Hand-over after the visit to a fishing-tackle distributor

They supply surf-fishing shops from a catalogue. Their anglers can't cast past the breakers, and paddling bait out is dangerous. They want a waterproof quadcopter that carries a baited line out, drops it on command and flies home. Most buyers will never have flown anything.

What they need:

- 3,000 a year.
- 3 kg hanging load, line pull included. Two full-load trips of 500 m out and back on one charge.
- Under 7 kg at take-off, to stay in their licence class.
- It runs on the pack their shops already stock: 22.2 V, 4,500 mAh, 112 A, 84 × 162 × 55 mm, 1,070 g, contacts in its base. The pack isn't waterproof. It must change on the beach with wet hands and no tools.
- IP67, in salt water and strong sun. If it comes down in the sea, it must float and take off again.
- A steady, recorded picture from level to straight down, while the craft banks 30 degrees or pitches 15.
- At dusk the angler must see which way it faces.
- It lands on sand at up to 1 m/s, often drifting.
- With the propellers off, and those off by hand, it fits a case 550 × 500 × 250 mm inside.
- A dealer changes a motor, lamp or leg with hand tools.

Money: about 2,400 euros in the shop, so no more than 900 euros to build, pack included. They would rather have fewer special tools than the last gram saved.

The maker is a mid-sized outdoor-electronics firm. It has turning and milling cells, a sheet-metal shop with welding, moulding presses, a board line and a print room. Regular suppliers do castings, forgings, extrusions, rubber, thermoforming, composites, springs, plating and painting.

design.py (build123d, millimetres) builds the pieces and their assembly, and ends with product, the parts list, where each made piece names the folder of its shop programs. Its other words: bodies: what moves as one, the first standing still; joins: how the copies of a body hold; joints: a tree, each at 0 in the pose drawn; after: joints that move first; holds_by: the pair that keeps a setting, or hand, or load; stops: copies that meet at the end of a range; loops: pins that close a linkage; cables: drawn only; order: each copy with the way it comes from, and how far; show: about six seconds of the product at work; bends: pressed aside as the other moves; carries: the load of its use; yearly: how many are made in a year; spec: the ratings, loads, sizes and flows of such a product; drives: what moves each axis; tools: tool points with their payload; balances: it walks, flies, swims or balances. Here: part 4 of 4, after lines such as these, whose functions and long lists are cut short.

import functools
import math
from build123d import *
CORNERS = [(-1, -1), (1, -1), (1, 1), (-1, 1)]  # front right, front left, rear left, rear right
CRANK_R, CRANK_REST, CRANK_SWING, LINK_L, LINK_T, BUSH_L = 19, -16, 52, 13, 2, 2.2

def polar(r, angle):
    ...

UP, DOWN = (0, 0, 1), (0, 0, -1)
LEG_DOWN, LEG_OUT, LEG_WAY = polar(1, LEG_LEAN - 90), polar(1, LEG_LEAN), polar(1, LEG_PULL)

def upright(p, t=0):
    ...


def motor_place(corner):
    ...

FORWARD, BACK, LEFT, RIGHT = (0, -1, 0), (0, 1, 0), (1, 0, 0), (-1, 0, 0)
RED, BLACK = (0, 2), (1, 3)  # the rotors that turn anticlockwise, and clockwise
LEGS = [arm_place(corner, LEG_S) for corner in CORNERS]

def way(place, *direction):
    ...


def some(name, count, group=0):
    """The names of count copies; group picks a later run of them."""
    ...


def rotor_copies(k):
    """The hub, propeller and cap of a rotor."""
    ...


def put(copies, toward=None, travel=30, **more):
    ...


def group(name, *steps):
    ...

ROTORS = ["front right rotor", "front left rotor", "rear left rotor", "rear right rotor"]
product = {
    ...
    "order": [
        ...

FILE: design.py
        group("belly", put("Belly plate-1"), put(some("Grommet", 2), DOWN), put(["Thermal pad-1", "Video transmitter-1", "Belly seal-1"], UP)),
        put("@belly", DOWN, 40), put(some("Belly screw", 10), DOWN),
        *[step for k, place in enumerate(LEGS) for step in (
            group(f"leg {k + 1}", put(f"Leg-{k + 1}"), put(f"Brace-{k + 1}", way(place, *-upright(polar(1, 45))), 60),
                  put(some("Brace screw", 2, k), way(place, *-upright(LEG_WAY)), 50), put(f"Foot-{k + 1}", way(place, *upright(LEG_DOWN)))),
            put(f"@leg {k + 1}", DOWN), put(some("Leg screw", 2, k), DOWN, 50))],
        group("release", put("Release frame-1"), put(["Servo case-1", "Servo output-1"], RIGHT, 40), put(some("Servo screw", 4), RIGHT, 40),
              put("Servo arm-1", LEFT), put("Spline screw-1", LEFT),
              put("Release pin-1", BACK, 60), put("Release link-1", DOWN), put("Link bush-1", LEFT), put("Link bush-2", RIGHT),
              put("Link washer-1", LEFT), put("Link washer-2", RIGHT), put("Link screw-1", LEFT), put("Link screw-2", RIGHT)),
        put("@release", DOWN), put(some("Release screw", 2), DOWN, 40),
        group("pitch drive", put(["Pitch stator-1", "Pitch rotor-1"]), put("Camera flange-1", LEFT), put(some("Flange screw", 2), LEFT),
              put("Yoke cheek-1", RIGHT), put(some("Cheek screw", 2), RIGHT), put("Flange bush-1", LEFT)),
        group("head", put("Camera case-1"), put(["Pivot pin-1", "Pitch stop-1"], LEFT), put(["Camera window-1", "Laser window-1"], FORWARD),
              put(["Camera module-1", "Laser module-1"], BACK), put("@pitch drive", RIGHT), put(some("Camera screw", 2), FORWARD),
              put("Camera seal-1", BACK), put("Camera back-1", BACK), put(some("Back screw", 4), BACK)),
        group("card cover", put("Card cover-1"), put("Card seal-1", BACK)),
        group("mount", put("Gimbal box-1"), put("Box grommet-1", BACK), put("Gimbal controller-1", UP), put("@card cover", FORWARD), put(some("Cover screw", 2), FORWARD),
              put("Gimbal arm-1", DOWN), put(some("Arm screw", 2), DOWN), put(some("Roll stop", 2), BACK),
              put(["Roll stator-1", "Roll rotor-1"], FORWARD), put(some("Roll stator screw", 2), BACK),
              put("Yoke-1", FORWARD), put(some("Roll rotor screw", 2), FORWARD, 45), put("Pivot housing-1", LEFT),
              put(["Pivot outer ring-1", "Pivot inner ring-1"], RIGHT, 12), put("@head", path=[[-4.5, 0, 0], [0, -50, 0]]), put(some("Cheek screw", 2, 1), RIGHT),
              put("Yoke bush-1", path=[[0, -5, 0], [0, 0, -20]]), put("Arm bush-1", UP), put("Motor cover-1", BACK), put("Motor cover-2", RIGHT),
              put("Box seal-1", UP), put("Box lid-1", UP), put(some("Box screw", 4), UP), put(some("Damper", 4), UP), put("Gimbal bracket-1", UP),
              put(some("Damper screw", 4), DOWN, 16.1), put(some("Damper nut", 4), UP)),
        put("@mount", DOWN), put(some("Bracket screw", 4), DOWN),
        put("Battery-1", UP, 70), put("Lid seal-1", UP),
        group("lid", put("Lid-1"), put(some("Battery pad", 4), DOWN), put("Vent membrane-1", UP), put("Vent guard-1", UP)),
        put("@lid", UP, 40), put("Hinge pin-1", BACK, 35), put("Hinge pin-2", FORWARD, 35),
        put(some("Latch lever", 2), LEFT), put("Lever pin-1", BACK, 35), put("Lever pin-2", FORWARD, 35),
        put(some("Latch hook", 2), path=[[0, 0, 1], [30, 0, 0]]), put("Hook pin-1", BACK, 48), put("Hook pin-2", FORWARD, 48),
        *[step for k, c in enumerate(CORNERS) for up in [way(motor_place(c), 0, 0, 1)] for step in (
            group(f"propeller {k + 1}", put(rotor_copies(k)[0]), *[put(copies, up) for copies in (*rotor_copies(k)[1:], some("Cap screw", 2, k))]),
            put(f"@propeller {k + 1}", up))],
    ],
    "show": [{"move": {**{name: (1 if k in RED else -1) * 720 * (n + 1) for k, name in enumerate(ROTORS)}, **move}, "seconds": 1, "steady": True} for n, move in enumerate([
        {"gimbal roll": 30, "gimbal pitch": -20}, {"gimbal roll": -30, "gimbal pitch": 20}, {"gimbal roll": 0, "gimbal pitch": 100},
        {"release crank": CRANK_SWING}, {"gimbal pitch": 45}, {"release crank": 0, "gimbal pitch": 0}])],
    "carries": [{"on": ["Release pin-1"], "newtons": 30}],
    # The hull displaces 3.06 litres and the whole 3.4. In sea water it floats at z = 190: the lid's seal is under water, the vent, the aerials and the
    # satellite patch are just above it, and the propellers 35 clear. The reserve is 0.3 kg, so the flight board drops the bait before it lands on water.
    "spec": {"grams": 3200, "volts": 22.2, "ip": 67},
}
